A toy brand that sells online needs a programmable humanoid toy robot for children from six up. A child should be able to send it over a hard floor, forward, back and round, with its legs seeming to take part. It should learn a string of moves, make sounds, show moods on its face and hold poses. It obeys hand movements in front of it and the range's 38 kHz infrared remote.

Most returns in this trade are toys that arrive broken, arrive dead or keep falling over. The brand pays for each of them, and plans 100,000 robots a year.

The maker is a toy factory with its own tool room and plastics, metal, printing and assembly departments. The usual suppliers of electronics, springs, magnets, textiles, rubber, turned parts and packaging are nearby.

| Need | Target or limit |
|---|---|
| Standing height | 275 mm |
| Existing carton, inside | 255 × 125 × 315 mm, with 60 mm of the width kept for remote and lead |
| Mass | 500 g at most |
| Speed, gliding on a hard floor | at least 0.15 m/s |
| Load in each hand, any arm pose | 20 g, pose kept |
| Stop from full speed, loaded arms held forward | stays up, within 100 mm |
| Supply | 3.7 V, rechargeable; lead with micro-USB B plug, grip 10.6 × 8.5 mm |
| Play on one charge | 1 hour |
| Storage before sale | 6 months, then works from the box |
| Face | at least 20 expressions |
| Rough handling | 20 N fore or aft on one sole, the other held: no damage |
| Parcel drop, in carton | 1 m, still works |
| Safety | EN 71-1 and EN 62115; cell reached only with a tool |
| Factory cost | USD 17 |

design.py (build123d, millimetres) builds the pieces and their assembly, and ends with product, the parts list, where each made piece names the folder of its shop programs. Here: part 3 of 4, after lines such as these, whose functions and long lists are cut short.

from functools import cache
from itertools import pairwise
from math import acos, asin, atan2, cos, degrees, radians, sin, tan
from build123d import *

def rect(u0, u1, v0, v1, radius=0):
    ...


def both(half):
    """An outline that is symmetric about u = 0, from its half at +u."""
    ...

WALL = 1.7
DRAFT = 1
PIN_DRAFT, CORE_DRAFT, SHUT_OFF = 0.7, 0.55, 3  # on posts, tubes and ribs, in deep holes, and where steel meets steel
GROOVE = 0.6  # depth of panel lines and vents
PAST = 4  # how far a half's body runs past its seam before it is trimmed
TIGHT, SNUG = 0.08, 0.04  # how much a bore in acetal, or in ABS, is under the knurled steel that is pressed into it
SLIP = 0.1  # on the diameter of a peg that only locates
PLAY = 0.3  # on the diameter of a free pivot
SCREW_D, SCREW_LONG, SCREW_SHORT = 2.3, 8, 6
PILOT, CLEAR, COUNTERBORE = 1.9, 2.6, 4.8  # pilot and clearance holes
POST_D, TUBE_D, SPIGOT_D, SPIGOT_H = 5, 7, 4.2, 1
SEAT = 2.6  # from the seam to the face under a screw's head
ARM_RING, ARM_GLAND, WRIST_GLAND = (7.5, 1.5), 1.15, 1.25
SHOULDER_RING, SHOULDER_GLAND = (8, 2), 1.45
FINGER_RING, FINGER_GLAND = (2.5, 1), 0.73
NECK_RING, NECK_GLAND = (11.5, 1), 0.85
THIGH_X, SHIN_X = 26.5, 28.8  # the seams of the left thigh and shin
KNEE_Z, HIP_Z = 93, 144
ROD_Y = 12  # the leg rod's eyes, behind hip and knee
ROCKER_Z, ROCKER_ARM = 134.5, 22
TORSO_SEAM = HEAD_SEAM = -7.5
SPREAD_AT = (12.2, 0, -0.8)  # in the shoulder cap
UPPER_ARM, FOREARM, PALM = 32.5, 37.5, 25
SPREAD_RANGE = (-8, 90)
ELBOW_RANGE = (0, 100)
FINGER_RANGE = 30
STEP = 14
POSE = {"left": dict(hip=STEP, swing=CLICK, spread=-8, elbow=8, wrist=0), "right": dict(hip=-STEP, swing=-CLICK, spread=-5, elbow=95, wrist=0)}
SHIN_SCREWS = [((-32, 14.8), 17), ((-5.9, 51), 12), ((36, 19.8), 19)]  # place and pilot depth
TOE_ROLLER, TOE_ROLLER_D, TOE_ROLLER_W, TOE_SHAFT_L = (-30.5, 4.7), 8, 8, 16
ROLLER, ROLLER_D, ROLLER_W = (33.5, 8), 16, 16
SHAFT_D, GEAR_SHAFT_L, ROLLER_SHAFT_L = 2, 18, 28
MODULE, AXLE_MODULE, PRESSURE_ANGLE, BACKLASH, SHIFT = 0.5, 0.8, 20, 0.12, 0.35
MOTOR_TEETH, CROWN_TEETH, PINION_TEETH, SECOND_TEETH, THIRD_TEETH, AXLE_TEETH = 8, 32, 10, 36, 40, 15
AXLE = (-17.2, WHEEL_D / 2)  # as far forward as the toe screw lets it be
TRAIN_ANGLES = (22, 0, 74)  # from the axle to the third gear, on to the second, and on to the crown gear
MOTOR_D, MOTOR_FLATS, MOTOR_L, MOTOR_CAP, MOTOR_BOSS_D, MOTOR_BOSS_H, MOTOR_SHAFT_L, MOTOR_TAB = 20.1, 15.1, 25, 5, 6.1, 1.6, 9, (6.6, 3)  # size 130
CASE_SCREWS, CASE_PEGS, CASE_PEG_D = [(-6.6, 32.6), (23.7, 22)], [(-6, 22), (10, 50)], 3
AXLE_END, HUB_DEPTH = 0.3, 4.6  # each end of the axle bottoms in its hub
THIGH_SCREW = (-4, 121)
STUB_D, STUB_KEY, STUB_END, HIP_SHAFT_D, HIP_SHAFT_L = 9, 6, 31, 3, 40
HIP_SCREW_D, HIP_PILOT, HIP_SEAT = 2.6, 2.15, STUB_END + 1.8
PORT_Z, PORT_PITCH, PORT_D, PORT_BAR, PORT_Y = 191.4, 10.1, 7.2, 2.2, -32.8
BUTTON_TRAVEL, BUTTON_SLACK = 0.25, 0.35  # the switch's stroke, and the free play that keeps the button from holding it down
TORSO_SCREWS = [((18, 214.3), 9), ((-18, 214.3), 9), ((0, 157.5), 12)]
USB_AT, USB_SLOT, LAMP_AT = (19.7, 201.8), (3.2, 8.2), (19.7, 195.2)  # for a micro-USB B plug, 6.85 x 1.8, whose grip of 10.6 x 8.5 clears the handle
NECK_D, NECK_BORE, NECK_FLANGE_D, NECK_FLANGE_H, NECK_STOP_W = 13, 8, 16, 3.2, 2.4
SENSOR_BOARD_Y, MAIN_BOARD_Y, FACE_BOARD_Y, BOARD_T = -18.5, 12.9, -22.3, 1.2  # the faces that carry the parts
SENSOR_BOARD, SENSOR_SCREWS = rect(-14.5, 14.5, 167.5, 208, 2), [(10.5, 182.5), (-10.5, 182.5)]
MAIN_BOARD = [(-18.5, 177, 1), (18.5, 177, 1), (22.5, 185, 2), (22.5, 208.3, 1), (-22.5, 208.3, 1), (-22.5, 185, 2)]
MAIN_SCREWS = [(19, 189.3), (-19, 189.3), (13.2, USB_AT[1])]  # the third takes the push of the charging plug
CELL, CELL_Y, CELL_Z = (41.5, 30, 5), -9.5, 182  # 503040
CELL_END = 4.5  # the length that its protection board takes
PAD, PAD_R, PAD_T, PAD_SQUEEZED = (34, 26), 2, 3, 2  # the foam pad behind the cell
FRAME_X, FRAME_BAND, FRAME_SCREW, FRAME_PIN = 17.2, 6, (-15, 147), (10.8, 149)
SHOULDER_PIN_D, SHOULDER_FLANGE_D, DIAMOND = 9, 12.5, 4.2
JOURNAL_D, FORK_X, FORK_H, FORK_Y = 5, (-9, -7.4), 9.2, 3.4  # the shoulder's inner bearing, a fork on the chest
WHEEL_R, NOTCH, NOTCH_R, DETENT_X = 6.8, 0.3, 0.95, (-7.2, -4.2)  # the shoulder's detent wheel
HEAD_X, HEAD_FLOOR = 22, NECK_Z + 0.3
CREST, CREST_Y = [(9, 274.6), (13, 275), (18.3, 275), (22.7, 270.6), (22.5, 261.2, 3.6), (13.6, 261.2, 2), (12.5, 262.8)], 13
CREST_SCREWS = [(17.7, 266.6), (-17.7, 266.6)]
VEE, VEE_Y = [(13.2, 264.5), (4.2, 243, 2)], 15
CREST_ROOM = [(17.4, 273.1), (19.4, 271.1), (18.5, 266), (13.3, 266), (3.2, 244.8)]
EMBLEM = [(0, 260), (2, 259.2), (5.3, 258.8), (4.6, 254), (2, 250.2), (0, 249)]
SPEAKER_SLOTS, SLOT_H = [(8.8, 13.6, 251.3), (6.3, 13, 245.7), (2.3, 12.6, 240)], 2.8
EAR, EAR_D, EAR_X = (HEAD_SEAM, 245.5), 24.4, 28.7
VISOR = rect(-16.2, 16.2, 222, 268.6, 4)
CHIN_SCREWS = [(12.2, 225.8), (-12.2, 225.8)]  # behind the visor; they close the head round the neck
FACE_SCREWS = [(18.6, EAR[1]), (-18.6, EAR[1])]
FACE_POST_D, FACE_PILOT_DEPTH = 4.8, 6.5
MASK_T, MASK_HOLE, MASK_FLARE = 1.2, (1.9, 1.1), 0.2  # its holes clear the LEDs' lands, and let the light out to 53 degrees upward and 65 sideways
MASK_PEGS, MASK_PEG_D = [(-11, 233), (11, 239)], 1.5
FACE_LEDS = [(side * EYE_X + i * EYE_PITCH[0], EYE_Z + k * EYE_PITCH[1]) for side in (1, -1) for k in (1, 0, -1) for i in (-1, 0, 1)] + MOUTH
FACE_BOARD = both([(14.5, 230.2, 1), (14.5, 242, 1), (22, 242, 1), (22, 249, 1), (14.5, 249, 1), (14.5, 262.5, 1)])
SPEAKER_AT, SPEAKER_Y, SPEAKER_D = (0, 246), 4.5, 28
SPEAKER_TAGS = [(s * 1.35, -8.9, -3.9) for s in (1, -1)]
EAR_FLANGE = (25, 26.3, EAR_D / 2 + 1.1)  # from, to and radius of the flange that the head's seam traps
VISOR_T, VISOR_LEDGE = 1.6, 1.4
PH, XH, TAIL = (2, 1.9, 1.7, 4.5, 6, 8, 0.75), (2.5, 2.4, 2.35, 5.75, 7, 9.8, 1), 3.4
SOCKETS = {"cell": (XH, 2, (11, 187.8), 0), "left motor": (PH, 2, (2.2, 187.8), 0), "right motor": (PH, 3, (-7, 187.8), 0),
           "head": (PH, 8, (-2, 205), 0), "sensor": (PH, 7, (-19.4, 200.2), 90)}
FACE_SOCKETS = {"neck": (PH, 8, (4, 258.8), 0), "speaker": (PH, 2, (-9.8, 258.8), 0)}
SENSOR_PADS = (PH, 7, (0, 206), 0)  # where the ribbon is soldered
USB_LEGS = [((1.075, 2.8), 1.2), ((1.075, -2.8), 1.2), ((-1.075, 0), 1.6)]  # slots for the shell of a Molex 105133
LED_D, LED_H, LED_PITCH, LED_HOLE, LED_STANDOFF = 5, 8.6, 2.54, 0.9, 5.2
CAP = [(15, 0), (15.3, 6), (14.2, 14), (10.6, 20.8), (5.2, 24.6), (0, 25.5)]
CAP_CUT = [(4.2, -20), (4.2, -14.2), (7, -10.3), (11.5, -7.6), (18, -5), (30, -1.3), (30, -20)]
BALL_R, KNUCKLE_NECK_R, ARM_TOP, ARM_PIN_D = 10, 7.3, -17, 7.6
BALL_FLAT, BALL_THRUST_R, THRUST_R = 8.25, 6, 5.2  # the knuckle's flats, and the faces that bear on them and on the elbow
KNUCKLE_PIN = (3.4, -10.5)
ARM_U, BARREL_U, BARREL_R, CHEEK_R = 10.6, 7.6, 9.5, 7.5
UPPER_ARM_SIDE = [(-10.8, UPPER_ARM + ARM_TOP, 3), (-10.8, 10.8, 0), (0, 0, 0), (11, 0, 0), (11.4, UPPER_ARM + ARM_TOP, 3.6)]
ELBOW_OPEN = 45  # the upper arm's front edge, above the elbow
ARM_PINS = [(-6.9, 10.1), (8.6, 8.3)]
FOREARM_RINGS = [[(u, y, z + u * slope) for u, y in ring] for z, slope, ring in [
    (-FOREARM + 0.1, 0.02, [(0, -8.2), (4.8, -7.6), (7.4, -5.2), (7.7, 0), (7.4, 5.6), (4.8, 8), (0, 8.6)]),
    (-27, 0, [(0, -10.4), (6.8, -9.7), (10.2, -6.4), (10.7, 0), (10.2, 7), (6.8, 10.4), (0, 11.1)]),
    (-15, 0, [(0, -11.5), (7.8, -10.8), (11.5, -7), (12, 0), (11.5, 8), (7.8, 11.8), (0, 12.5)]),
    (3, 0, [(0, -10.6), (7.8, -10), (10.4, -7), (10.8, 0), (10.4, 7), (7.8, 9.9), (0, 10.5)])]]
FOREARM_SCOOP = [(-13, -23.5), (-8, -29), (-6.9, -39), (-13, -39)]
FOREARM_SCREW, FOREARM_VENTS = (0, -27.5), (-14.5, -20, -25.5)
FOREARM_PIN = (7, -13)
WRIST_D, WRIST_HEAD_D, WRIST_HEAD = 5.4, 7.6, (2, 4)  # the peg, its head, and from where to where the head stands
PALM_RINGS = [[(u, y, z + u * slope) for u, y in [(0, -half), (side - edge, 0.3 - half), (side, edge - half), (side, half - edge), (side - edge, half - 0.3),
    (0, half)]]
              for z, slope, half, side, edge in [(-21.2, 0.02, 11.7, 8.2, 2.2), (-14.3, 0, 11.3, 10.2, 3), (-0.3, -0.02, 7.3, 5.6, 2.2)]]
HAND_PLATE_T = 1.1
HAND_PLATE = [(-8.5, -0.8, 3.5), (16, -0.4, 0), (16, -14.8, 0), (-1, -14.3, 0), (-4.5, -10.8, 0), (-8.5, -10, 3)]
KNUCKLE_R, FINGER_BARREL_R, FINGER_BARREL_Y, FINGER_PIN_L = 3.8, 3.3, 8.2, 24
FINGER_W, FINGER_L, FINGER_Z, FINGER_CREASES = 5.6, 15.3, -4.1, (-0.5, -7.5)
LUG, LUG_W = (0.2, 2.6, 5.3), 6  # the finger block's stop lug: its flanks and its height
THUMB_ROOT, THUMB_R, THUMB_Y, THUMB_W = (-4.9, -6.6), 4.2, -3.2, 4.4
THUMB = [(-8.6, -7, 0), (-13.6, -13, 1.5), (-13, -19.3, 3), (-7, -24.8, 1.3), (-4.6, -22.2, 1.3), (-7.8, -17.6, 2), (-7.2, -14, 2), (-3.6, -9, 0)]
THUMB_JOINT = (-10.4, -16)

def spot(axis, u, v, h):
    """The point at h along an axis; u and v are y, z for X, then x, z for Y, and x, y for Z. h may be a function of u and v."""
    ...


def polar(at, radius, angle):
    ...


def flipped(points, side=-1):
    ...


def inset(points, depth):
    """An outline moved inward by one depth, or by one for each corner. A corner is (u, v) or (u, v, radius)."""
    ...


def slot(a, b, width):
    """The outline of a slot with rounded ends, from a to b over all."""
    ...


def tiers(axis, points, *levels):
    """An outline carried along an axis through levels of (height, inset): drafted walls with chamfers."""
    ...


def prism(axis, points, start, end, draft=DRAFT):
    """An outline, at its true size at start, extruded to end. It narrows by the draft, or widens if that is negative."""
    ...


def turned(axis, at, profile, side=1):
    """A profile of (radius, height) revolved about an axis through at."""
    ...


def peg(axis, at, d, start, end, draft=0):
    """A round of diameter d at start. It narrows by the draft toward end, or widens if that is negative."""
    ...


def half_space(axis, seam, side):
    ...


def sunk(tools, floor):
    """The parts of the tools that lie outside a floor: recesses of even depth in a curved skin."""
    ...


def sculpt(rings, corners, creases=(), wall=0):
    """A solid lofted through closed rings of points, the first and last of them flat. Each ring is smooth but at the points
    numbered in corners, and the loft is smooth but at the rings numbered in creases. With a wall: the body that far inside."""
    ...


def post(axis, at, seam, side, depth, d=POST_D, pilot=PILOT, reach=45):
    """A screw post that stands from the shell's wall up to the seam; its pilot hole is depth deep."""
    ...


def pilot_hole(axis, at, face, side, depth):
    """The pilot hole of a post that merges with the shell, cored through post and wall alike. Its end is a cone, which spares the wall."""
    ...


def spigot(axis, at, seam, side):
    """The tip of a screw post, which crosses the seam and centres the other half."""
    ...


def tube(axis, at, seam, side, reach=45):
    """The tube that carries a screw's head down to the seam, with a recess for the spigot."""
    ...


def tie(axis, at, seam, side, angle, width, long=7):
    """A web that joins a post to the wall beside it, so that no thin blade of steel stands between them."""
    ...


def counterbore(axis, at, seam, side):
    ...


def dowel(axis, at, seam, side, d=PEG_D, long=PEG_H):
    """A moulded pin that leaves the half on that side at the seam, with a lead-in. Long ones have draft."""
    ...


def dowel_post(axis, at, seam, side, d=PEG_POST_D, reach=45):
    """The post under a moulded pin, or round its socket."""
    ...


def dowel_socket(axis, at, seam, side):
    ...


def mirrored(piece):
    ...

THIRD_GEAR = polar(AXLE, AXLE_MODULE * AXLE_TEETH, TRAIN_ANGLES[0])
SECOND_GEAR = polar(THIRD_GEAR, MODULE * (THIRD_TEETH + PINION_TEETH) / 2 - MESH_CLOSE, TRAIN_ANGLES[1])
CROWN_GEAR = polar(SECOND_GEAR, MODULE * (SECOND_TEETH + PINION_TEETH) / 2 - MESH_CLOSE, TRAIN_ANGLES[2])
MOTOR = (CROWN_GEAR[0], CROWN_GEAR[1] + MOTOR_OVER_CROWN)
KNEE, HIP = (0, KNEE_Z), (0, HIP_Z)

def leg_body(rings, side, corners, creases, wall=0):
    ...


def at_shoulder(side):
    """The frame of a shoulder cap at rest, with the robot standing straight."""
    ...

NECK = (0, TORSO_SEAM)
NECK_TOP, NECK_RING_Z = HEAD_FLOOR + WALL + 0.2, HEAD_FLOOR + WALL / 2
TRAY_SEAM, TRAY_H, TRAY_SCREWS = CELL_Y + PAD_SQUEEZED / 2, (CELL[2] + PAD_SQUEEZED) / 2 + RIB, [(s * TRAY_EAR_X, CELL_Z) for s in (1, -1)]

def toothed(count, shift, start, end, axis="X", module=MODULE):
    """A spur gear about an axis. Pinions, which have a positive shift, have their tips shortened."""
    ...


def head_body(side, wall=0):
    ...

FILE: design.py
def visor_pocket(play):
    """Its floor slopes, which blunts the visor's lower edge under the chin."""
    floor = lambda x, z: -26 - play + 0.13 * (z - VISOR[0][1])
    return tiers("Y", VISOR, (floor, play), (-40, play - 0.3))

@cache
def head_skin(side):
    with BuildPart() as skin:
        add(head_body(side))
        add([turned("X", EAR, [(0, 15), (18.6, 15), (18.2, 23.8), (15.8, 26.8), (13.2, EAR_X - 0.1), (1, EAR_X + 0.4), (0, EAR_X + 0.4)], s) for s in (1, -1)])
        if side < 0:
            add(sunk([visor_pocket(0)], head_body(side, VISOR_T)), mode=Mode.SUBTRACT)
            add([counterbore("Y", at, HEAD_SEAM, side) for at in CHIN_SCREWS], mode=Mode.SUBTRACT)
        else:
            add(tiers("Y", both(CREST), (HEAD_SEAM - 2, 0), (CREST_Y - 1, 0.35), (CREST_Y, 1.1)))
            add(tiers("Y", both(VEE), (2, -1), (VEE_Y - 1, 0), (VEE_Y, 0.8)))
            add(prism("Y", both(EMBLEM), VEE_Y - GROOVE, 20, -2), mode=Mode.SUBTRACT)
            add([prism("Y", slot((s * a, z), (s * b, z), SLOT_H), 7.5, 20, -DRAFT) for a, b, z in SPEAKER_SLOTS for s in (1, -1)], mode=Mode.SUBTRACT)
            add([counterbore("Y", at, HEAD_SEAM, side) for at in CREST_SCREWS], mode=Mode.SUBTRACT)
        add(half_space("Y", HEAD_SEAM, side), mode=Mode.INTERSECT)
    return skin.part


@cache
def head_room(side):
    seam, back = HEAD_SEAM, HEAD_SEAM - 2 * side
    inner, outer, radius = EAR_FLANGE
    with BuildPart() as room:
        add(head_body(side, WALL))
        if side > 0:
            add(prism("Y", both(CREST_ROOM), back, CREST_Y - WALL))
        else:
            add(sunk([half_space("Y", -19, side)], head_body(side, VISOR_T + 1.3)), mode=Mode.SUBTRACT)  # the visor's ledge
        ear = [(0, 12), (16.9, 12), (16.6, 22.4), (15.6, inner - 1.4), (11, inner - 1.15), (11, inner - 0.2), (radius + 0.2, inner - 0.05),
               (radius + 0.2, outer + 0.05), (EAR_D / 2 + 0.1, outer + 0.15), (EAR_D / 2 + 0.1, 32), (0, 32)]
        add([turned("X", EAR, ear, s) for s in (1, -1)])
        add([tie("Y", at, seam, side, angle, 4.6) for at, angle in zip(CREST_SCREWS, (0, 180))], mode=Mode.SUBTRACT)
        if side < 0:
            add(prism("Y", inset(VISOR, VISOR_LEDGE), -16, -40, PIN_DRAFT))
            add([post("Y", at, seam, side, 6.2) for at in CREST_SCREWS], mode=Mode.SUBTRACT)
            add([solid for at in CHIN_SCREWS for solid in (tube("Y", at, seam, side), tie("Y", at, seam, side, 270, 4.6))], mode=Mode.SUBTRACT)
            add([peg("Y", at, SPIGOT_D + 0.15, back, seam - SPIGOT_H - 0.05) for at in CHIN_SCREWS])
            mask_face = FACE_BOARD_Y - MASK_T
            add([peg("Y", at, FACE_POST_D, mask_face, mask_face - 14.5, -PIN_DRAFT) for at in FACE_SCREWS], mode=Mode.SUBTRACT)
            add([pilot_hole("Y", at, mask_face, side, FACE_PILOT_DEPTH) for at in FACE_SCREWS])
        else:
            add([tube("Y", at, seam, side) for at in CREST_SCREWS], mode=Mode.SUBTRACT)
            add([peg("Y", at, SPIGOT_D + 0.15, back, seam + SPIGOT_H + 0.05) for at in CREST_SCREWS])
            add([solid for at in CHIN_SCREWS for solid in (post("Y", at, seam, side, 9), tie("Y", at, seam, side, 270, 3))], mode=Mode.SUBTRACT)
            rim = SPEAKER_D / 2
            add(turned("Y", SPEAKER_AT, [(rim + 0.2, SPEAKER_Y - 1.5), (rim + 1.3, SPEAKER_Y - 1.5), (rim + 1.5, 16), (rim - 1.5, 16), (rim - 1.3, SPEAKER_Y),
                                         (rim + 0.15, SPEAKER_Y)]), mode=Mode.SUBTRACT)
            stop = rect(-NECK_STOP_W / 2, NECK_STOP_W / 2, HEAD_FLOOR + 0.5, NECK_TOP + NECK_FLANGE_H - 0.8)
            add(prism("Y", stop, seam + NECK_D / 2 + PLAY, 10, -PIN_DRAFT), mode=Mode.SUBTRACT)  # runs in the notch of the neck's flange
        add(peg("Z", NECK, NECK_D + PLAY, HEAD_FLOOR - 1, NECK_TOP + 1))
    return room.part


@cache
def head_half(side):
    with BuildPart() as half:
        add(head_skin(side))
        add(head_room(side), mode=Mode.SUBTRACT)
        add([spigot("Y", at, HEAD_SEAM, side) for at in (CREST_SCREWS if side < 0 else CHIN_SCREWS)])
    return half.part


def make_head_front():
    return head_half(-1)


def make_head_rear():
    return head_half(1)


def visor_blank():
    return visor_pocket(0.1) - head_body(-1, VISOR_T - 0.03)


def make_visor():
    with BuildPart() as visor:
        add(head_body(-1, 0.05))
        add(visor_blank(), mode=Mode.INTERSECT)
    return visor.part


@cache
def make_ear_disc():
    inner, outer, radius = (EAR_FLANGE[0] - EAR_X, EAR_FLANGE[1] - EAR_X, EAR_FLANGE[2])
    r = EAR_D / 2
    with BuildPart() as ear:
        with BuildSketch(Plane.XZ):
            with BuildLine():
                Polyline((0, -1.5), (r - 1.7, -1.5), (r - 1.6, inner), (radius, inner), (radius, outer), (r, outer), (r - 0.05, 0), (r - 0.6, 0.6),
                         (r - 1.6, 0.6), (r - 2, 0.1), (6.5, 0.2), (6.2, 0.5), (0, 0.8), close=True)
            make_face()
        revolve(axis=Axis.Z)
        with Locations((0, 0, 0.9)):
            with PolarLocations(8.4, 18):
                Cylinder(0.55, 2.2, mode=Mode.SUBTRACT)  # a ring of dimples
    return ear.part


def make_led_mask():
    (wide, high), back, front = (size / 2 for size in MASK_HOLE), FACE_BOARD_Y, FACE_BOARD_Y - MASK_T
    ear = [(13, EAR[1] - 2.9, 0), (21.4, EAR[1] - 2.9, 2), (21.4, EAR[1] + 2.9, 2), (13, EAR[1] + 2.9, 0)]
    with BuildPart() as mask:
        add(prism("Y", both([(13, 230.5, 2), *ear, (13, 255, 2)]), back, front))
        add([tiers("Y", rect(x - wide, x + wide, z - high, z + high, 0.4), (back, 0), (front, -MASK_FLARE)) for x, z in FACE_LEDS], mode=Mode.SUBTRACT)
        add([peg("Y", at, CLEAR, back + 1, front - 1) for at in FACE_SCREWS], mode=Mode.SUBTRACT)
        add([dowel("Y", at, back, -1, MASK_PEG_D, BOARD_T + 0.4) for at in MASK_PEGS])
    return mask.part


# ---------------------------------------------------------------- Left arm. Cap: side is -1 in front and 1 behind. Upper arm and forearm: 1 outside and -1 inside.

SPREAD = (SPREAD_AT[0], SPREAD_AT[2])


def cap_dome(side, wall=0):
    profile = inset([(0, 0), *CAP], wall)[1:-1] + [(0, CAP[-1][1] - wall)]
    with BuildPart() as dome:
        with BuildSketch(Plane.XZ):
            with BuildLine():
                Spline(*[(p[1], p[0]) for p in profile])
                Polyline((profile[-1][1], 0), (-1, 0), (-1, profile[0][0]), (profile[0][1], profile[0][0]))
            make_face()
        revolve(axis=Axis.X)
        add(prism("Y", rect(-20, wall, -30, 30), 0, side * 20, -DRAFT), mode=Mode.SUBTRACT)
    return dome.part


@cache
def cap_skin(side):
    pin, flange = SHOULDER_PIN_D / 2, SHOULDER_FLANGE_D / 2
    with BuildPart() as skin:
        add(cap_dome(side))
        add(turned("X", (0, 0), [(0, 1), (pin, 1), (pin, -2.4), (flange, -2.5), (flange, -3.9), (0, -4.1)]))
        add(prism("X", [polar((0, 0), DIAMOND, 90 * k) for k in range(4)], -3.5, DETENT_X[0], 0))  # keys the detent wheel
        add(prism("Y", rect(-9, DETENT_X[0], -6, 6), 0, side * 6, -DRAFT), mode=Mode.SUBTRACT)
        add(turned("X", (0, 0), [(0, DETENT_X[1]), (JOURNAL_D / 2, DETENT_X[1]), (JOURNAL_D / 2, FORK_X[0] - 0.3), (JOURNAL_D / 2 - 0.4, FORK_X[0] - 0.7), (0, FORK_X[0] - 0.7)]))
        if side > 0:
            add(counterbore("Y", SPREAD, 0, side), mode=Mode.SUBTRACT)
        add(half_space("Y", 0, side), mode=Mode.INTERSECT)
    return skin.part


@cache
def cap_room(side):
    flank = lambda down: polar(polar(SPREAD, KNUCKLE_NECK_R, 180 + SPREAD_RANGE[0]), down, SPREAD_RANGE[0] - 90)
    with BuildPart() as room:
        add(cap_dome(side, WALL - 0.1))
        add(prism("Y", CAP_CUT, -2 * side, side * 17))
        add(prism("Y", rect(SPREAD[0] + 3, 30, -12, SPREAD[1] + KNUCKLE_NECK_R + 0.03), -2 * side,
                  side * (KNUCKLE_NECK_R + 0.4)))  # the notch into which the arm spreads
        add(turned("X", (0, 0), [(0, 2.5), (2.2, 2.5), (2.2, -3), (1.4, -5.8), (0, -5.9)]))
        add(prism("Y", [flank(8), flank(18), (SPREAD[0], -19), (SPREAD[0], -8)], 0, side * KNUCKLE_NECK_R, PIN_DRAFT))  # its edge stops the arm at the body
        face = BALL_FLAT + (SHOULDER_GLAND - 0.05 if side < 0 else 0)  # the ring lies in front
        journal = [(2.2, 6.2), (ARM_PIN_D / 2 - 0.4, 6.2), (ARM_PIN_D / 2, 6.6), (ARM_PIN_D / 2, face), (BALL_THRUST_R, face), (BALL_THRUST_R + 0.2, 17), (2.2, 17)]
        add(turned("Y", SPREAD, journal, side), mode=Mode.SUBTRACT)
        add(post("Y", SPREAD, 0, side, 12.4) if side < 0 else tube("Y", SPREAD, 0, side), mode=Mode.SUBTRACT)
    return room.part


@cache
def cap_half(side):
    with BuildPart() as half:
        add(cap_skin(side))
        add(cap_room(side), mode=Mode.SUBTRACT)
        if side < 0:
            add(spigot("Y", SPREAD, 0, side))
    return half.part


def make_left_cap_front():
    return cap_half(-1)


def make_left_cap_rear():
    return cap_half(1)


def make_right_cap_front():
    return mirrored(cap_half(-1))


def make_right_cap_rear():
    return mirrored(cap_half(1))


KNUCKLE_FLANGE = (ARM_TOP - WALL - 1.4, ARM_TOP - WALL - 0.1)


def beyond_flats(y):
    """The flats are shallow cones, for draft."""
    return [turned("Y", (0, 0), [(0, y + 0.04), (2, y + 0.04), (9, y - 0.18), (9, 12), (0, 12)], side) for side in (1, -1)]


@cache
def knuckle_skin():
    with BuildPart() as skin:
        Sphere(BALL_R, rotation=(90, 0, 0))
        add(beyond_flats(BALL_FLAT), mode=Mode.SUBTRACT)
        add(turned("Z", (0, 0), [(0, -2), (KNUCKLE_NECK_R, -2), (KNUCKLE_NECK_R, ARM_TOP + 0.1), (5.5, ARM_TOP + 0.05), (5.5, KNUCKLE_FLANGE[0] + 0.3),
                                 (0, KNUCKLE_FLANGE[0] + 0.3)]))
        add(prism("X", rect(-8.2, 8.2, *KNUCKLE_FLANGE), -1, 6.5, PIN_DRAFT))  # keys it in the upper arm
        add(half_space("X", 0, 1), mode=Mode.INTERSECT)
    return skin.part


@cache
def knuckle_room():
    with BuildPart() as room:
        Sphere(BALL_R - WALL, rotation=(90, 0, 0))
        add(beyond_flats(BALL_FLAT - WALL), mode=Mode.SUBTRACT)
        add(turned("Z", (0, 0), [(0, -2), (KNUCKLE_NECK_R - WALL, -2), (KNUCKLE_NECK_R - WALL, ARM_TOP + 1.8), (3.9, ARM_TOP + 1.4), (3.9, -22), (0, -22)]))
        add(peg("Y", (0, 0), ARM_PIN_D + PLAY, -12, 12))
        add([dowel_post("X", at, 0, 1, 3.8, 9) for at in both([KNUCKLE_PIN])], mode=Mode.SUBTRACT)
        add(dowel_socket("X", flipped([KNUCKLE_PIN])[0], 0, 1))
    return room.part


@cache
def make_knuckle_half():
    """Two of these, one turned half round, make a shoulder knuckle."""
    with BuildPart() as half:
        add(knuckle_skin())
        add(knuckle_room(), mode=Mode.SUBTRACT)
        add(dowel("X", KNUCKLE_PIN, 0, 1))
    return half.part


ELBOW = (0, -UPPER_ARM)


def about_elbow(points):
    return [(p[0], p[1] - UPPER_ARM, *p[2:]) for p in points]


@cache
def upper_arm_skin(side):
    chamfer = [1.3, 0.6, 0.2, 0.6, 1.8]
    with BuildPart() as skin:
        add(tiers("X", about_elbow(UPPER_ARM_SIDE), (0, 0), (side * (ARM_U - 2.4), 0.16), (side * (ARM_U - 0.8), [0.16 + 0.3 * c for c in chamfer]),
                  (side * ARM_U, chamfer)))
        add(turned("X", ELBOW, [(0, -1), (CHEEK_R + 0.1, -1), (CHEEK_R - 0.1, ARM_U - 0.3), (CHEEK_R - 1.1, ARM_U + 0.8), (4.2, ARM_U + 0.8),
                                (3.6, ARM_U + 0.1), (0, ARM_U + 0.1)], side))
        if side < 0:
            add(counterbore("X", ELBOW, 0, side), mode=Mode.SUBTRACT)
        add(half_space("X", 0, side), mode=Mode.INTERSECT)
    return skin.part


@cache
def upper_arm_room(side):
    back, cheek = -2 * side, BARREL_U + 0.2
    with BuildPart() as room:
        add(tiers("X", about_elbow(UPPER_ARM_SIDE), (back, WALL - 0.1), (side * (ARM_U - 2.7), WALL + 0.1), (side * (ARM_U - WALL), WALL + 1.1)))
        add(peg("X", ELBOW, 2 * BARREL_R + 0.5, side * cheek, back, -DRAFT))  # room for the forearm's barrel
        add(peg("Z", (0, 0), 11.1, ARM_TOP + 1, ARM_TOP - 3))
        face = BARREL_U + (ARM_GLAND if side > 0 else 0.02)  # the ring lies outside
        if side > 0:
            add(peg("X", ELBOW, 2 * THRUST_R + 1.4, 0, face))
        journal = [(2.2, 5.4), (ARM_PIN_D / 2 - 0.4, 5.4), (ARM_PIN_D / 2, 5.8), (ARM_PIN_D / 2, face), (THRUST_R, face), (THRUST_R + 0.1, 12), (2.2, 12)]
        add(turned("X", ELBOW, journal, side), mode=Mode.SUBTRACT)
        add(post("X", ELBOW, 0, side, 9) if side > 0 else tube("X", ELBOW, 0, side), mode=Mode.SUBTRACT)
        add([dowel_post("X", at, 0, side, 3.8, 12) for at in about_elbow(ARM_PINS)], mode=Mode.SUBTRACT)
        if side < 0:
            add([dowel_socket("X", at, 0, side) for at in about_elbow(ARM_PINS)])
    return room.part


@cache
def upper_arm_half(side):
    with BuildPart() as half:
        add(upper_arm_skin(side))
        add(upper_arm_room(side), mode=Mode.SUBTRACT)
        if side > 0:
            add([spigot("X", ELBOW, 0, side)] + [dowel("X", at, 0, side) for at in about_elbow(ARM_PINS)])
    return half.part


def make_left_outer_upper_arm():
    return upper_arm_half(1)


def make_left_inner_upper_arm():
    return upper_arm_half(-1)


def make_right_outer_upper_arm():
    return mirrored(upper_arm_half(1))


def make_right_inner_upper_arm():
    return mirrored(upper_arm_half(-1))


def forearm_body(side, wall=0):
    return leg_body(FOREARM_RINGS, side, [1, 2, 4, 5], [], wall)


def elbow_sector(side, wall=0):
    """What the upper arm sweeps: the forearm ends at its two faces, which are the elbow's stops."""
    front = polar((0, 0), 25, 180 - ELBOW_OPEN + ELBOW_RANGE[1])
    return prism("X", inset([(0, 0), front, (-25, 20), (25, 20), (25, 0)], -wall), -side * (5 if wall else 0.001), side * 15, -PIN_DRAFT)


@cache
def forearm_skin(side):
    with BuildPart() as skin:
        add(forearm_body(side))
        add(half_space("X", 0, side), mode=Mode.INTERSECT)
        add(elbow_sector(side), mode=Mode.SUBTRACT)
        add(peg("X", (0, 0), 2 * CHEEK_R + 0.5, side * (BARREL_U - 0.3), side * 15, -DRAFT), mode=Mode.SUBTRACT)
        add(turned("X", (0, 0), [(0, 0), (BARREL_R, 0), (BARREL_R - 0.12, BARREL_U - 0.8), (BARREL_R - 0.9, BARREL_U), (0, BARREL_U)], side))
        if side > 0:
            add(sunk([prism("X", slot((0, z - 2.6), (5.4, z + 2.6), 1.6), 8, 15, 0) for z in FOREARM_VENTS], forearm_body(side, GROOVE)), mode=Mode.SUBTRACT)
        else:
            add(prism("Y", FOREARM_SCOOP, -15, 15, 0), mode=Mode.SUBTRACT)
            add(counterbore("X", FOREARM_SCREW, 0, side), mode=Mode.SUBTRACT)
    return skin.part


@cache
def forearm_room(side):
    with BuildPart() as room:
        add(forearm_body(side, WALL))
        add(elbow_sector(side, WALL - 0.2), mode=Mode.SUBTRACT)
        add(peg("X", (0, 0), 2 * (CHEEK_R + WALL) + 0.5, side * (BARREL_U - WALL - 0.2), side * 15, -DRAFT), mode=Mode.SUBTRACT)
        if side < 0:
            add(prism("Y", inset(FOREARM_SCOOP, -WALL), -15, 15, 0), mode=Mode.SUBTRACT)
        add([peg("X", (0, 0), 2 * (BARREL_R - WALL), -2 * side, side * (BARREL_U - WALL), DRAFT)])
        add(peg("X", (0, 0), ARM_PIN_D + PLAY, 0, side * 9))
        add(prism("X", rect(-12, 12, -FOREARM + 1, -FOREARM + WRIST_HEAD[1] + 0.9), -side * 3, side * 12, -PIN_DRAFT), mode=Mode.SUBTRACT)
        bore, gland, lip, floor, roof = (WRIST_D + PLAY) / 2, WRIST_HEAD_D / 2 + WRIST_GLAND, WRIST_HEAD_D / 2 + 0.3, WRIST_HEAD[0] - 0.2, WRIST_HEAD[1] - 0.1
        socket = [(0, -1), (bore, -1), (bore, floor - 0.05), (gland, floor + 0.05), (gland, roof), (lip, roof + 0.05), (lip, roof + 1.5), (0, roof + 1.5)]
        add(turned("Z", (0, 0), [(r, z - FOREARM) for r, z in socket]))  # for the wrist's peg and its ring
        add(post("X", FOREARM_SCREW, 0, side, 8) if side > 0 else tube("X", FOREARM_SCREW, 0, side), mode=Mode.SUBTRACT)
        add(dowel_post("X", FOREARM_PIN, 0, side, 3.8, 13), mode=Mode.SUBTRACT)
        if side < 0:
            add(dowel_socket("X", FOREARM_PIN, 0, side))
    return room.part


@cache
def forearm_half(side):
    with BuildPart() as half:
        add(forearm_skin(side))
        add(forearm_room(side), mode=Mode.SUBTRACT)
        if side > 0:
            add([spigot("X", FOREARM_SCREW, 0, side), dowel("X", FOREARM_PIN, 0, side)])
    return half.part


def make_left_outer_forearm():
    return forearm_half(1)


def make_left_inner_forearm():
    return forearm_half(-1)


def make_right_outer_forearm():
    return mirrored(forearm_half(1))


def make_right_inner_forearm():
    return mirrored(forearm_half(-1))


# ---------------------------------------------------------------- Hand. Palm, back plate and fingers serve both hands.

KNUCKLE = (0, -PALM)
THUMB_TAB = (THUMB_ROOT[1] - 2, THUMB_ROOT[1] + 2)


def palm_body(wall=0, reach=PAST):
    rings = [[Vector(*p) for p in ring] for ring in PALM_RINGS]
    past = lambda end, near: end + (end - near) * (reach / near.X)
    return sculpt([[past(r[0], r[1]), *r[1:-1], past(r[-1], r[-2])] for r in rings], range(6), [1], wall)


def finger_pin_hole():
    return peg("Y", KNUCKLE, SHAFT_D - SNUG, -15, 15)


def palm_room():
    with BuildPart() as room:
        add(palm_body(WALL))
        ribs = [(THUMB_TAB[0] - WALL - 0.1, THUMB_TAB[0] - 0.1), (THUMB_TAB[1] + 0.1, 0)]  # the thumb's slot; the upper one carries the wrist
        add([prism("X", rect(-10.5, 10.5, *faces), 0.5, 12, -PIN_DRAFT) for faces in ribs], mode=Mode.SUBTRACT)
    return room.part


def lug_slot(depth=1):
    """The slot in the palm's floor whose two ends stop the finger block's lug."""
    bottom, turn = PALM_RINGS[0][0][2], radians(FINGER_RANGE)
    opened, closed = LUG[0] * cos(turn) - LUG[2] * sin(turn), LUG[1] + 0.03
    return prism("Z", rect(opened, closed, -LUG_W / 2 - 0.3, LUG_W / 2 + 0.3), bottom - depth, bottom + WALL + 0.5, 0)


@cache
def make_palm():
    bottom, top, half = PALM_RINGS[0][0][2], PALM_RINGS[-1][0][2], PALM_RINGS[0][-1][1]
    with BuildPart() as palm:
        add(palm_body())
        add(half_space("X", 0, 1), mode=Mode.INTERSECT)
        add(palm_room(), mode=Mode.SUBTRACT)
        add(prism("X", rect(-6, 6, top - WALL + 0.2, top - 0.1), 0, -3.5))  # carries the wrist
        add(prism("X", rect(-6.5, 6.5, bottom + 0.1, bottom + WALL - 0.1), 0, -4.5))
        low, high = WRIST_HEAD
        wrist = [(0, top - 1), (WRIST_D / 2, top - 1), (WRIST_D / 2, low), (WRIST_HEAD_D / 2, low + 0.05), (WRIST_HEAD_D / 2, high - 0.3),
                 (WRIST_HEAD_D / 2 - 0.3, high), (0, high + 0.2)]
        add(turned("Z", (0, 0), wrist))
        ear = [(0, FINGER_BARREL_Y + 0.15), (KNUCKLE_R - 0.1, FINGER_BARREL_Y + 0.25), (KNUCKLE_R - 0.1, half - 0.2), (KNUCKLE_R - 0.8, half + 0.3),
               (0, half + 0.5)]
        for s in (1, -1):
            add(turned("Y", KNUCKLE, ear, s))
            cheek = rect(s * (FINGER_BARREL_Y + 0.4), s * (half - 0.4), -PALM + 0.1, bottom + 1)
            add(prism("X", cheek, 0, 7) & prism("Y", [(-1, -PALM), (KNUCKLE_R - 0.4, -PALM), (5.8, bottom + 0.5), (-1, bottom + 0.5)], -15, 15, 0))
        add([finger_pin_hole(), lug_slot()], mode=Mode.SUBTRACT)
    return palm.part


def hand_plate_blank():
    return prism("Y", HAND_PLATE, -20, 20, 0) - palm_body(-0.03, 12)


@cache
def make_hand_plate():
    with BuildPart() as plate:
        add(palm_body(-HAND_PLATE_T - 0.03, 9))
        add(hand_plate_blank(), mode=Mode.INTERSECT)
    return plate.part


FINGER_RING_Y = FINGER_BARREL_Y + 0.19 - FINGER_GLAND / 2


def finger_hole(side):
    """One half of the pin's bore, with the recess for a ring."""
    bore, floor, recess = (SHAFT_D + PLAY) / 2, FINGER_RING_Y - FINGER_GLAND / 2, FINGER_RING[0] / 2 + FINGER_RING[1] + 0.2
    return turned("Y", (0, 0), [(0, 0), (bore, 0), (bore, floor), (recess, floor), (recess, 40), (0, 40)], side)


@cache
def make_finger_block():
    """About the knuckle. The fingers point along -x."""
    r = FINGER_BARREL_R
    with BuildPart() as block:
        for k, long in zip((-1.5, -0.5, 0.5, 1.5), (FINGER_L - 1, FINGER_L, FINGER_L, FINGER_L - 1)):
            plan = rect(-long, r + 0.1, (k - 0.56) * FINGER_W, (k + 0.56) * FINGER_W, 1.6)
            add(tiers("Z", plan, (FINGER_Z, 0), (FINGER_Z - 1.4, 0.25), (FINGER_Z - 2.4, 1.25)))
            add(tiers("Z", plan, (FINGER_Z, 0), (FINGER_Z + 0.8, 0.25), (FINGER_Z + 1.7, 1.25)))
        add([prism("Y", [(x - 0.7, FINGER_Z - 2.6), (x, FINGER_Z - 1.8), (x + 0.7, FINGER_Z - 2.6)], -15, 15, 0) for x in FINGER_CREASES], mode=Mode.SUBTRACT)
        add([peg("Y", (0, 0), 2 * KNUCKLE_R + 0.4, s * (FINGER_BARREL_Y - 0.3), s * 15) for s in (1, -1)], mode=Mode.SUBTRACT)
        add(turned("Y", (0, 0), [(0, 0.2 - FINGER_BARREL_Y), (r - 0.2, 0.3 - FINGER_BARREL_Y), (r - 0.2, FINGER_BARREL_Y - 0.3), (0, FINGER_BARREL_Y - 0.2)]))
        add(prism("Z", rect(-r, r, -FINGER_BARREL_Y, FINGER_BARREL_Y), FINGER_Z, 0.3, 2))
        add([prism("Z", rect(-r - 1, 1.7, s * (LUG_W / 2 + 0.1), s * 5.8), FINGER_Z + 0.2, r + 1, -DRAFT) for s in (1, -1)], mode=Mode.SUBTRACT)  # cored
        add(prism("Z", rect(LUG[0] - 0.1, LUG[1] + 0.05, -LUG_W / 2, LUG_W / 2), 1.5, LUG[2]))
        add([finger_hole(s) for s in (1, -1)], mode=Mode.SUBTRACT)
    return block.part


@cache
def make_finger_pin():
    """Knurled at +y, where it lies in one ear of the palm."""
    with BuildPart() as pin:
        Cylinder(SHAFT_D / 2, FINGER_PIN_L, rotation=(90, 0, 0))
        chamfer(pin.edges().filter_by(GeomType.CIRCLE), AXLE_END)
    return pin.part


@cache
def make_left_thumb():
    reach = PALM_RINGS[-1][-1][1] + 0.4
    with BuildPart() as thumb:
        for s in (1, -1):
            face = THUMB_Y + s * THUMB_W / 2
            add(tiers("Y", THUMB, (THUMB_Y, 0), (face - s * 0.7, 0.1), (face, 0.8)))
            add(peg("Y", THUMB_JOINT, 5.4, THUMB_Y, face + s * 1.2, DRAFT))
            add(peg("Y", THUMB_ROOT, 2 * THUMB_R, THUMB_Y, s * reach, PIN_DRAFT))
            add(prism("Y", rect(THUMB_ROOT[0] + 2.8, 4, *THUMB_TAB), THUMB_Y, s * 5, CORE_DRAFT))
            add([peg("Y", THUMB_ROOT, 5, THUMB_Y + s * 0.9, s * 10, -PIN_DRAFT), peg("Y", THUMB_JOINT, 3, THUMB_Y + s * 1.2, face + s * 2, -DRAFT)],
                mode=Mode.SUBTRACT)
    return thumb.part


def make_right_thumb():
    return mirrored(make_left_thumb())


# ---------------------------------------------------------------- Boards. Each lies in its own plane, with y up the robot; the main board is seen from behind

MAIN_PLANE = Location(Plane((0, MAIN_BOARD_Y - BOARD_T, 0), x_dir=(-1, 0, 0), z_dir=(0, 1, 0)))
SENSOR_PLANE, FACE_PLANE = (Location(Plane.XZ.offset(-y - BOARD_T)) for y in (SENSOR_BOARD_Y, FACE_BOARD_Y))
PORTS = [(k * PORT_PITCH, PORT_Z) for k in (-1, 0, 1)]


def pin_row(series, ways, middle=(0, 0), turn=0):
    return [polar(middle, (k - (ways - 1) / 2) * series[0], turn) for k in range(ways)]


def bare_board(shape, screws, holes):
    with BuildPart() as board:
        add(prism("Z", shape, 0, BOARD_T, 0))
        with BuildSketch():
            for d, places in [(CLEAR, screws), *holes]:
                with Locations(*places):
                    Circle(d / 2)
        extrude(amount=BOARD_T, mode=Mode.SUBTRACT)
    return board.part


def make_main_board():
    with BuildPart() as board:
        add(bare_board(MAIN_BOARD, flipped(MAIN_SCREWS), [(row[0][-1], flipped(pin_row(*row))) for row in SOCKETS.values()]))
        with BuildSketch():
            for (x, y), long in USB_LEGS:
                with Locations((x - USB_AT[0], y + USB_AT[1])):
                    SlotOverall(long, 0.5, rotation=90)
        extrude(amount=BOARD_T, mode=Mode.SUBTRACT)
    return board.part


def make_sensor_board():
    return bare_board(SENSOR_BOARD, SENSOR_SCREWS,
                      [(PH[-1], pin_row(*SENSOR_PADS)), (LED_HOLE, [(x + s * LED_PITCH / 2, z) for x, z in PORTS for s in (1, -1)])])


def make_face_board():
    return bare_board(FACE_BOARD, FACE_SCREWS, [(MASK_PEG_D + SLIP, MASK_PEGS), *((PH[-1], pin_row(*row)) for row in FACE_SOCKETS.values())])


@cache
def make_foam_pad():
    with BuildPart() as pad:
        with BuildSketch():
            RectangleRounded(*PAD, PAD_R)
        extrude(amount=PAD_T)
    return pad.part


# ---------------------------------------------------------------- Bought parts

UP, DOWN = (Align.CENTER, Align.CENTER, Align.MIN), (Align.CENTER, Align.CENTER, Align.MAX)


def tapping_screw(d, long, head_d, head_h):
    with BuildPart() as screw:
        with BuildSketch(Plane.XZ):
            with BuildLine():
                Polyline((head_d / 3, head_h), (0, head_h), (0, -long), (0.25, -long), (d / 2, 0.8 * d - long), (d / 2, 0), (head_d / 2, 0),
                         (head_d / 2, 0.55 * head_h))
                RadiusArc((head_d / 2, 0.55 * head_h), (head_d / 3, head_h), -0.6 * head_h)
            make_face()
        revolve(axis=Axis.Z)
        with BuildSketch(Plane.XY.offset(head_h)):
            Rectangle(d, 0.22 * d)
            Rectangle(0.22 * d, d)
        extrude(amount=-0.55 * head_h, mode=Mode.SUBTRACT)
    return screw.part


@cache
def make_shell_screw():
    return tapping_screw(SCREW_D, SCREW_LONG, 4.4, 1.9)


@cache
def make_board_screw():
    return tapping_screw(SCREW_D, SCREW_SHORT, 4.4, 1.9)


@cache
def make_hip_screw():
    return tapping_screw(HIP_SCREW_D, SCREW_LONG, 4.9, 2.15)


def dowel_pin(d, long):
    with BuildPart() as pin:
        Cylinder(d / 2, long, align=UP)
        chamfer(pin.edges().filter_by(GeomType.CIRCLE), d / 10)
    return pin.part


@cache
def make_gear_shaft():
    return dowel_pin(SHAFT_D, GEAR_SHAFT_L)


@cache
def make_roller_shaft():
    return dowel_pin(SHAFT_D, ROLLER_SHAFT_L)


@cache
def make_toe_shaft():
    return dowel_pin(SHAFT_D, TOE_SHAFT_L)


def o_ring(bore, cord):
    with BuildPart() as ring:
        Torus((bore + cord) / 2, cord / 2)
    return ring.part


@cache
def make_arm_ring():
    return o_ring(*ARM_RING)


@cache
def make_shoulder_ring():
    return o_ring(*SHOULDER_RING)


@cache
def make_finger_ring():
    return o_ring(*FINGER_RING)


def make_neck_ring():
    return o_ring(*NECK_RING)


def make_hip_shaft():
    return dowel_pin(HIP_SHAFT_D, HIP_SHAFT_L)

@cache
def make_motor():
    with BuildPart() as motor:
        for less, top, long in [(0, 0, MOTOR_L - MOTOR_CAP), (1, MOTOR_CAP - MOTOR_L, MOTOR_CAP)]:
            with BuildSketch(Plane.XY.offset(top)):
                Circle((MOTOR_D - less) / 2)
                Rectangle(MOTOR_D, MOTOR_FLATS - less, mode=Mode.INTERSECT)
            extrude(amount=-long)
        fillet(motor.faces().sort_by(Axis.Z)[-1].edges(), 0.9)
        Cylinder(MOTOR_BOSS_D / 2, MOTOR_BOSS_H, align=UP)
        Cylinder(SHAFT_D / 2 + 0.02, 2 * MOTOR_BOSS_H + 2, mode=Mode.SUBTRACT)
        with Locations((0, 0, -MOTOR_L)):
            Cylinder(MOTOR_BOSS_D / 2, MOTOR_TAB[1] / 2, align=DOWN)
            with GridLocations(2 * MOTOR_TAB[0], 0, 2, 1):
                Box(0.4, 2, MOTOR_TAB[1], align=DOWN)
    return motor.part


@cache
def make_motor_shaft():
    with BuildPart() as shaft:
        with Locations((0, 0, MOTOR_SHAFT_L)):
            Cylinder(SHAFT_D / 2, MOTOR_SHAFT_L + MOTOR_BOSS_H + 0.9, align=DOWN)
        chamfer(shaft.edges().group_by(Axis.Z)[-1], 0.2)
    return shaft.part


@cache
def make_motor_pinion():
    with BuildPart() as pinion:
        add(toothed(MOTOR_TEETH, SHIFT, MOTOR_SHAFT_L - 5.5, MOTOR_SHAFT_L - 0.5, "Z"))
        Cylinder((SHAFT_D - 0.04) / 2, 3 * MOTOR_SHAFT_L, mode=Mode.SUBTRACT)
    return pinion.part


@cache
def make_motor_capacitor():
    """A ceramic disc whose leads lie across the motor's terminals."""
    with BuildPart() as capacitor:
        with Locations((0, 0, -MOTOR_L - MOTOR_TAB[1] - 0.2)):
            Box(2 * MOTOR_TAB[0] + 0.4, 0.4, 0.4)
            with Locations((0, 0, -1.8)):
                Cylinder(2, 2, rotation=(90, 0, 0))
    return capacitor.part


def make_cell():
    long, wide, thick = CELL
    with BuildPart() as cell:
        with Locations((-CELL_END / 2, 0, thick / 2)):
            Box(long - CELL_END, wide, thick)
        fillet(cell.edges().filter_by(Axis.X), 0.3 * thick)
    return cell.part


def make_cell_protection():
    long, wide, thick = CELL
    with BuildPart() as board:
        with Locations(((long - CELL_END) / 2, 0, thick / 2)):
            Box(CELL_END, wide - 1.5, 3.6)
        fillet(board.faces().sort_by(Axis.X)[-1].edges(), 0.5)
    return board.part


def make_speaker():
    r = SPEAKER_D / 2
    with BuildPart() as speaker:
        with BuildSketch(Plane.XZ):
            with BuildLine():
                Polyline((0, -5), (6.75, -5), (6.75, -3.1), (11.4, -3.1), (11.7, -1.1), (r, -1.1), (r, 0), (r - 2, 0), (r - 2, -0.4), (9.2, -0.4), (4.9, -1.8))
                RadiusArc((4.9, -1.8), (0, -0.6), -11)
                Line((0, -0.6), (0, -5))
            make_face()
        revolve(axis=Axis.Z)
        with Locations(*SPEAKER_TAGS):
            Box(2, 3, 0.9, align=UP)
    return speaker.part


def make_switch_body():
    with BuildPart() as body:
        Box(6, 6, 3.5, align=UP)
        with GridLocations(7.4, 4.5, 2, 2):
            Box(1.6, 0.7, 0.3, align=UP)
        with Locations((0, 0, 2.7 - BUTTON_TRAVEL)):
            Cylinder(1.85, 2, align=UP, mode=Mode.SUBTRACT)
    return body.part


def make_switch_plunger():
    with BuildPart() as plunger:
        with Locations((0, 0, 5)):
            Cylinder(1.75, 2.3, align=DOWN)
        chamfer(plunger.faces().sort_by(Axis.Z)[-1].edges(), 0.15)
    return plunger.part


def led_case():
    with BuildPart() as led:
        Cylinder(LED_D / 2, LED_H - LED_D / 2, align=UP)
        Cylinder(LED_D / 2 + 0.4, 1, align=UP)
        with Locations((0, 0, LED_H - LED_D / 2)):
            Sphere(LED_D / 2, arc_size1=0, align=UP)
        with GridLocations(LED_PITCH, 0, 2, 1):
            Box(0.5, 0.5, LED_STANDOFF + BOARD_T + 1, align=DOWN)
    return led.part


@cache
def make_infrared_led():
    return led_case()


def make_phototransistor():
    return led_case()


def make_usb_socket():
    """Micro-USB B, upright: the mouth is 6.9 x 1.85."""
    mouth = both([(2.7, -0.92), (3.45, -0.2), (3.45, 0.93)])
    with BuildPart() as socket:
        add(prism("Z", inset(mouth, -0.3), 0, 5, 0))
        add(prism("Z", mouth, 1.4, 6, 0), mode=Mode.SUBTRACT)
        add(prism("Z", rect(-2.5, 2.5, 0.05, 0.65), 1, 4.3, 0))
    return socket.part


def jst_socket(series, ways, *_):
    """Top entry; a slot in one wall keys the plug."""
    pitch, ends, keyed, wide, high, _, hole = series
    long = pitch * ways + ends
    with BuildPart() as socket:
        add(prism("Z", rect(-long / 2, long / 2, keyed - wide, keyed), 0, high, 0))
        add([prism("Z", rect(0.55 - long / 2, long / 2 - 0.55, keyed - wide + 0.6, keyed - 0.6), 1.5, high, 0), prism("Z", rect(-0.6, 0.6, 0, keyed + 1), 2, high, 0)],
            mode=Mode.SUBTRACT)
        add([peg("Z", at, hole - 0.15, -TAIL, 5.3) for at in pin_row(series, ways)])
    return socket.part


def jst_plug(series, ways, *_):
    pitch, ends, keyed, wide, _, mated, hole = series
    long, sides = pitch * ways + ends - 0.1, (keyed - wide + 0.58, keyed - 0.58)
    with BuildPart() as plug:
        add(prism("Z", rect(0.48 - long / 2, long / 2 - 0.48, *sides), 1.5, mated, 0))
        add([prism("Z", rect(-long / 2, long / 2, *sides), mated - 1, mated, 0), prism("Z", rect(-0.5, 0.5, 0, keyed), 2.5, mated, 0)])
        add([peg("Z", at, hole - 0.15, 0, 5.5) for at in pin_row(series, ways)], mode=Mode.SUBTRACT)
    return plug.part


def make_cell_socket():
    return jst_socket(*SOCKETS["cell"])


def make_cell_plug():
    return jst_plug(*SOCKETS["cell"])


@cache
def make_two_way_socket():
    return jst_socket(*SOCKETS["left motor"])


@cache
def make_two_way_plug():
    return jst_plug(*SOCKETS["left motor"])


def make_three_way_socket():
    return jst_socket(*SOCKETS["right motor"])


def make_three_way_plug():
    return jst_plug(*SOCKETS["right motor"])


@cache
def make_head_socket():
    return jst_socket(*SOCKETS["head"])


@cache
def make_head_plug():
    return jst_plug(*SOCKETS["head"])


def make_sensor_socket():
    return jst_socket(*SOCKETS["sensor"])


def make_sensor_plug():
    return jst_plug(*SOCKETS["sensor"])


# ---------------------------------------------------------------- Places, in the pose

SIDES = {"left": 1, "right": -1}
TRUNK = Pos(0, 0, -(HIP_Z - KNEE_Z) * (1 - cos(radians(STEP))))  # in a stride the torso sinks a little
ROCKER_TURN = degrees(asin(-(HIP_Z - ROCKER_Z) * tan(radians(-STEP)) / ROCKER_ARM))
ALONG_X = Rot(0, 90, 0)


def frames(name):
    """Where each link of one side stands."""
    side, pose = SIDES[name], POSE[name]
    swung = lambda x, y: TRUNK * Pos(x, y, HIP_Z) * Rot(pose["hip"], 0, 0) * Pos(0, -y, -HIP_Z)
    at = dict(name=name, side=side, thigh=swung(side * THIGH_X, 0), rod=swung(side * THIGH_X, ROD_Y))
    at["stub"] = TRUNK * Pos(0, *HIP) * Rot(pose["hip"], 0, 0) * Rot(0, 90 - 90 * side, 0)
    at["shin"] = Pos(side * SHIN_X, (HIP_Z - KNEE_Z) * sin(radians(pose["hip"])), 0)
    at["motor"] = at["shin"] * Pos(0, *MOTOR) * Rot(180, 0, 90)
    at["shoulder"] = TRUNK * at_shoulder(side)
    at["cap"] = at["shoulder"] * Rot(-pose["swing"], 0, 0)
    at["upper arm"] = at["cap"] * Pos(side * SPREAD_AT[0], *SPREAD_AT[1:]) * Rot(0, -side * pose["spread"], 0)
    at["forearm"] = at["upper arm"] * Pos(0, 0, -UPPER_ARM) * Rot(-pose["elbow"], 0, 0)
    at["wrist"] = at["forearm"] * Pos(0, 0, -FOREARM) * Rot(0, 0, pose["wrist"])
    at["hand"] = at["wrist"] * Rot(0, 0, 90 - 90 * side)
    at["fingers"] = at["hand"] * Pos(0, 0, -PALM)
    return at


LIMBS = LEFT, RIGHT = frames("left"), frames("right")


def arm_rings(limb):
    """The places of the rings at elbow and wrist."""
    return [limb["forearm"] * Pos(limb["side"] * (BARREL_U + ARM_GLAND / 2), 0, 0) * ALONG_X,
            limb["wrist"] * Pos(0, 0, WRIST_HEAD[0] + 0.85)]


def meshing(phase, teeth, toward, other_teeth):
    """How far a gear is turned so that it meshes with one whose first tooth stands at phase."""
    return toward + 180 - (180 - (toward - phase) * teeth) / other_teeth


THIRD_PHASE = meshing(0, AXLE_TEETH, TRAIN_ANGLES[0], AXLE_TEETH)
SECOND_PHASE = meshing(THIRD_PHASE, THIRD_TEETH, TRAIN_ANGLES[1], PINION_TEETH)
CROWN_PHASE = meshing(SECOND_PHASE, SECOND_TEETH, TRAIN_ANGLES[2], PINION_TEETH)
PINION_PHASE = CROWN_PHASE * CROWN_TEETH / MOTOR_TEETH + 180 / MOTOR_TEETH


def in_feet(at, phase=0, x=0):
    return [limb["shin"] * Pos(x, *at) * Rot(phase, 0, 0) for limb in LIMBS]


def screw(frame, axis, at, seam, side, seat=SEAT):
    """A screw whose head lies on that side of a seam."""
    return frame * Location(Plane(spot(axis, *at, seam + side * seat), z_dir=spot(axis, 0, 0, side)))


SHELL_SCREWS = {
    "pelvis": [screw(TRUNK, "X", FRAME_SCREW, 0, -1)],
    "torso": [screw(TRUNK, "Y", at, TORSO_SEAM, 1) for at, _ in TORSO_SCREWS],
    "head": [screw(TRUNK, "Y", at, HEAD_SEAM, 1) for at in CREST_SCREWS],
    "chin": [screw(TRUNK, "Y", at, HEAD_SEAM, -1) for at in CHIN_SCREWS],
    "cell": [screw(TRUNK, "Y", at, TRAY_SEAM, 1, SEAT / 2) for at in TRAY_SCREWS],
    "face board": [screw(TRUNK, "Y", at, FACE_BOARD_Y, 1, BOARD_T) for at in FACE_SCREWS],
    **{f"{limb['name']} {joint}": places for limb in LIMBS for joint, places in {
        "gear case": [screw(limb["shin"], "X", at, 0, 1) for at in CASE_SCREWS],
        "shin": [screw(limb["shin"], "X", at, 0, -limb["side"]) for at, _ in SHIN_SCREWS],
        "knee": [screw(limb["thigh"], "X", KNEE, 0, -limb["side"])],
        "thigh": [screw(limb["thigh"], "X", THIGH_SCREW, 0, limb["side"])],
        "cap": [screw(limb["cap"], "Y", flipped([SPREAD], limb["side"])[0], 0, 1)],
        "elbow": [screw(limb["upper arm"], "X", ELBOW, 0, -limb["side"])],
        "forearm": [screw(limb["forearm"], "X", FOREARM_SCREW, 0, -limb["side"])]}.items()},
}
BOARD_SCREWS = [screw(TRUNK, "Y", at, face, side, BOARD_T) for places, face, side in [(MAIN_SCREWS, MAIN_BOARD_Y, -1), (SENSOR_SCREWS, SENSOR_BOARD_Y, 1)]
                for at in places]
SOCKET_AT = {name: TRUNK * Location(Plane.XZ.offset(BOARD_T - MAIN_BOARD_Y)) * Pos(*middle) * Rot(0, 0, turn) for name, (*_, middle, turn) in SOCKETS.items()}
SOCKET_AT |= {name: TRUNK * FACE_PLANE * Pos(*middle) * Rot(180, 0, turn) for name, (*_, middle, turn) in FACE_SOCKETS.items()}
ON_SENSOR_BOARD = TRUNK * SENSOR_PLANE * Pos(0, 0, BOARD_T)
CELL_AT = TRUNK * Pos(0, CELL_Y + CELL[2] / 2, CELL_Z) * Rot(90, 0, 0)
SPEAKER_PLACE = TRUNK * Pos(SPEAKER_AT[0], SPEAKER_Y, SPEAKER_AT[1]) * Rot(-90, 0, 180)


def xyz(frame, *point):
    return list((frame * Pos(*point)).position)


def way(frame, *direction):
    return list((frame * Pos(*direction)).position - frame.position)


# ---------------------------------------------------------------- What the pieces are, and how they go together

WHITE, BLACK, MAGENTA, NATURAL = "#f4f3f0 plastic", "#121212 plastic", "#d4107a plastic", "#e9e4d4 plastic"
ABS, ACETAL = "ABS", "acetal (POM)"


def made(material, finish, *names, **more):
    return {name: {"folder": name.lower().replace(" ", "_"), "material": material, "finish": finish, **more} for name in names}


def bought(what, material, finish, grams):
    return {"bought": what, "material": material, "finish": finish, "grams": grams}


def handed(*names):
    return [f"{hand} {name}" for name in names for hand in ("Left", "Right")]


def screws(joint):
    """The copies of the shell screw that close one joint."""
    joints = [name for name, places in SHELL_SCREWS.items() for _ in places]
    return [f"Shell screw-{k + 1}" for k, name in enumerate(joints) if name == joint]


def copy_names(limb):
    """Names for one side: own() of a handed piece, shared() of a piece that both sides use, count times each."""
    n = LIMBS.index(limb)
    own = lambda name: f"{limb['name'].title()} {name}-1"
    shared = lambda name, k=0, count=1: f"{name}-{n * count + k + 1}"
    return own, shared


def put(*copies, way, travel):
    return {"put": list(copies), "from": list(way), "travel": travel}


def group(name, first, *steps):
    return {"group": name, "steps": [{"put": [first] if isinstance(first, str) else first}, *steps]}


def hinge(name, on, moves, frame, at, axis, **more):
    return {"name": name, "type": "hinge", "on": on, "moves": moves, "at": xyz(frame, *at), "axis": way(frame, *axis), **more}


def about(limits, posed):
    return [limit - posed for limit in limits]


def leg(limb):
    """Bodies, joins, joints and steps of assembly of one leg with its drive."""
    own, shared = copy_names(limb)
    name, side, shin = limb["name"], limb["side"], limb["shin"]
    lower, out, inward = f"{name} lower leg", (side, 0, 0), (-side, 0, 0)
    shafts, hubs, tyres = ([shared(piece, k, count) for k in range(count)] for piece, count in [("Gear shaft", 3), ("Wheel hub", 2), ("Tyre", 2)])
    train = ["wheels", "third gear", "second gear", "crown gear", "motor"]
    bodies = {
        lower: [own("outer shin"), own("inner shin"), *map(shared, ["Gear case", "Gear cover", "Motor", "Motor capacitor", "Roller shaft", "Toe shaft"]), *shafts,
                shared("Heel weight"), *screws(f"{name} gear case"), *screws(f"{name} shin")],
        f"{name} thigh": [own("outer thigh"), own("inner thigh"), own("thigh plate"), shared("Hip stub"), shared("Hip screw"), *screws(f"{name} knee"),
                          *screws(f"{name} thigh")],
        f"{name} rod": [shared("Leg rod")],
        f"{name} wheels": [shared("Axle"), shared("Axle gear"), *hubs, *tyres],
        **{f"{name} {gear}": [shared(gear.capitalize())] for gear in train[1:4]},
        f"{name} motor": [shared("Motor shaft"), shared("Motor pinion")],
        f"{name} roller": [shared("Heel roller")],
        f"{name} toe roller": [shared("Toe roller")],
    }
    joins = [[shared("Motor pinion"), shared("Motor shaft"), "press"], [shared("Motor capacitor"), shared("Motor"), "solder"],
             [own("thigh plate"), own("outer thigh"), "snap"],
             *([piece, shared("Axle"), "press"] for piece in [shared("Axle gear"), *hubs]),
             *([tyre, hub, "press"] for tyre, hub in zip(tyres, hubs))]  # the tyres are stretched on
    joints = [*(hinge(f"{name} {link}", lower, f"{name} {link}", shin, (0, *at), (1, 0, 0))
                for link, at in zip([*train[:4], "roller", "toe roller"], [AXLE, THIRD_GEAR, SECOND_GEAR, CROWN_GEAR, ROLLER, TOE_ROLLER])),
              hinge(f"{name} motor", lower, f"{name} motor", shin, (0, *MOTOR), (0, 0, 1))]
    gears = [shared(piece) for piece in ["Axle gear", "Third gear", "Second gear", "Crown gear", "Motor pinion"]]
    ratios = [-1, -THIRD_TEETH / PINION_TEETH, -SECOND_TEETH / PINION_TEETH, -CROWN_TEETH / MOTOR_TEETH]
    couples = [{"follows": f"{name} {train[k + 1]}", "drive": f"{name} {train[k]}", "ratio": ratio, "between": [gears[k + 1], gears[k]]}
               for k, ratio in enumerate(ratios)]
    right, left = (1, 0, 0), (-1, 0, 0)
    steps = [
        group(f"{name} motor", [shared("Motor"), shared("Motor shaft")], put(shared("Motor pinion"), way=(0, 0, -1), travel=8),
              put(shared("Motor capacitor"), way=(0, 0, 1), travel=5)),
        group(f"{name} axle", shared("Axle"), put(gears[0], way=right, travel=24)),
        *(group(f"{name} wheel {k + 1}", hubs[k], put(tyres[k], way=inboard, travel=8)) for k, inboard in enumerate([left, right])),
        group(f"{name} drive", shared("Gear case"), put(*shafts, way=right, travel=20), put(f"@{name} axle", way=right, travel=30),
              put(gears[1], way=right, travel=25), put(gears[2], way=right, travel=25),
              put(f"@{name} motor", way=right, travel=20), put(gears[3], way=right, travel=20), put(shared("Gear cover"), way=right, travel=20),
              put(*screws(f"{name} gear case"), way=right, travel=12),
              put(f"@{name} wheel 1", way=right, travel=8), put(f"@{name} wheel 2", way=left, travel=8)),
        group(f"{name} leg", own("outer shin"), put(f"@{name} drive", way=inward, travel=25), put(shared("Roller shaft"), shared("Toe shaft"), way=inward, travel=18),
              put(shared("Heel roller"), shared("Toe roller"), shared("Heel weight"), way=inward, travel=25),
              put(shared("Leg rod"), way=inward, travel=12), put(own("inner shin"), way=inward, travel=20), put(*screws(f"{name} shin"), way=inward, travel=32),
              put(own("outer thigh"), way=out, travel=25), put(own("inner thigh"), way=inward, travel=25), put(*screws(f"{name} knee"), way=inward, travel=28),
              put(*screws(f"{name} thigh"), way=out, travel=25)),
    ]
    fitting = [put(f"@{name} leg", way=out, travel=15), put(shared("Hip screw"), way=out, travel=18), put(own("thigh plate"), way=out, travel=8)]
    return dict(bodies=bodies, joins=joins, joints=joints, couples=couples, steps=steps, fitting=fitting)
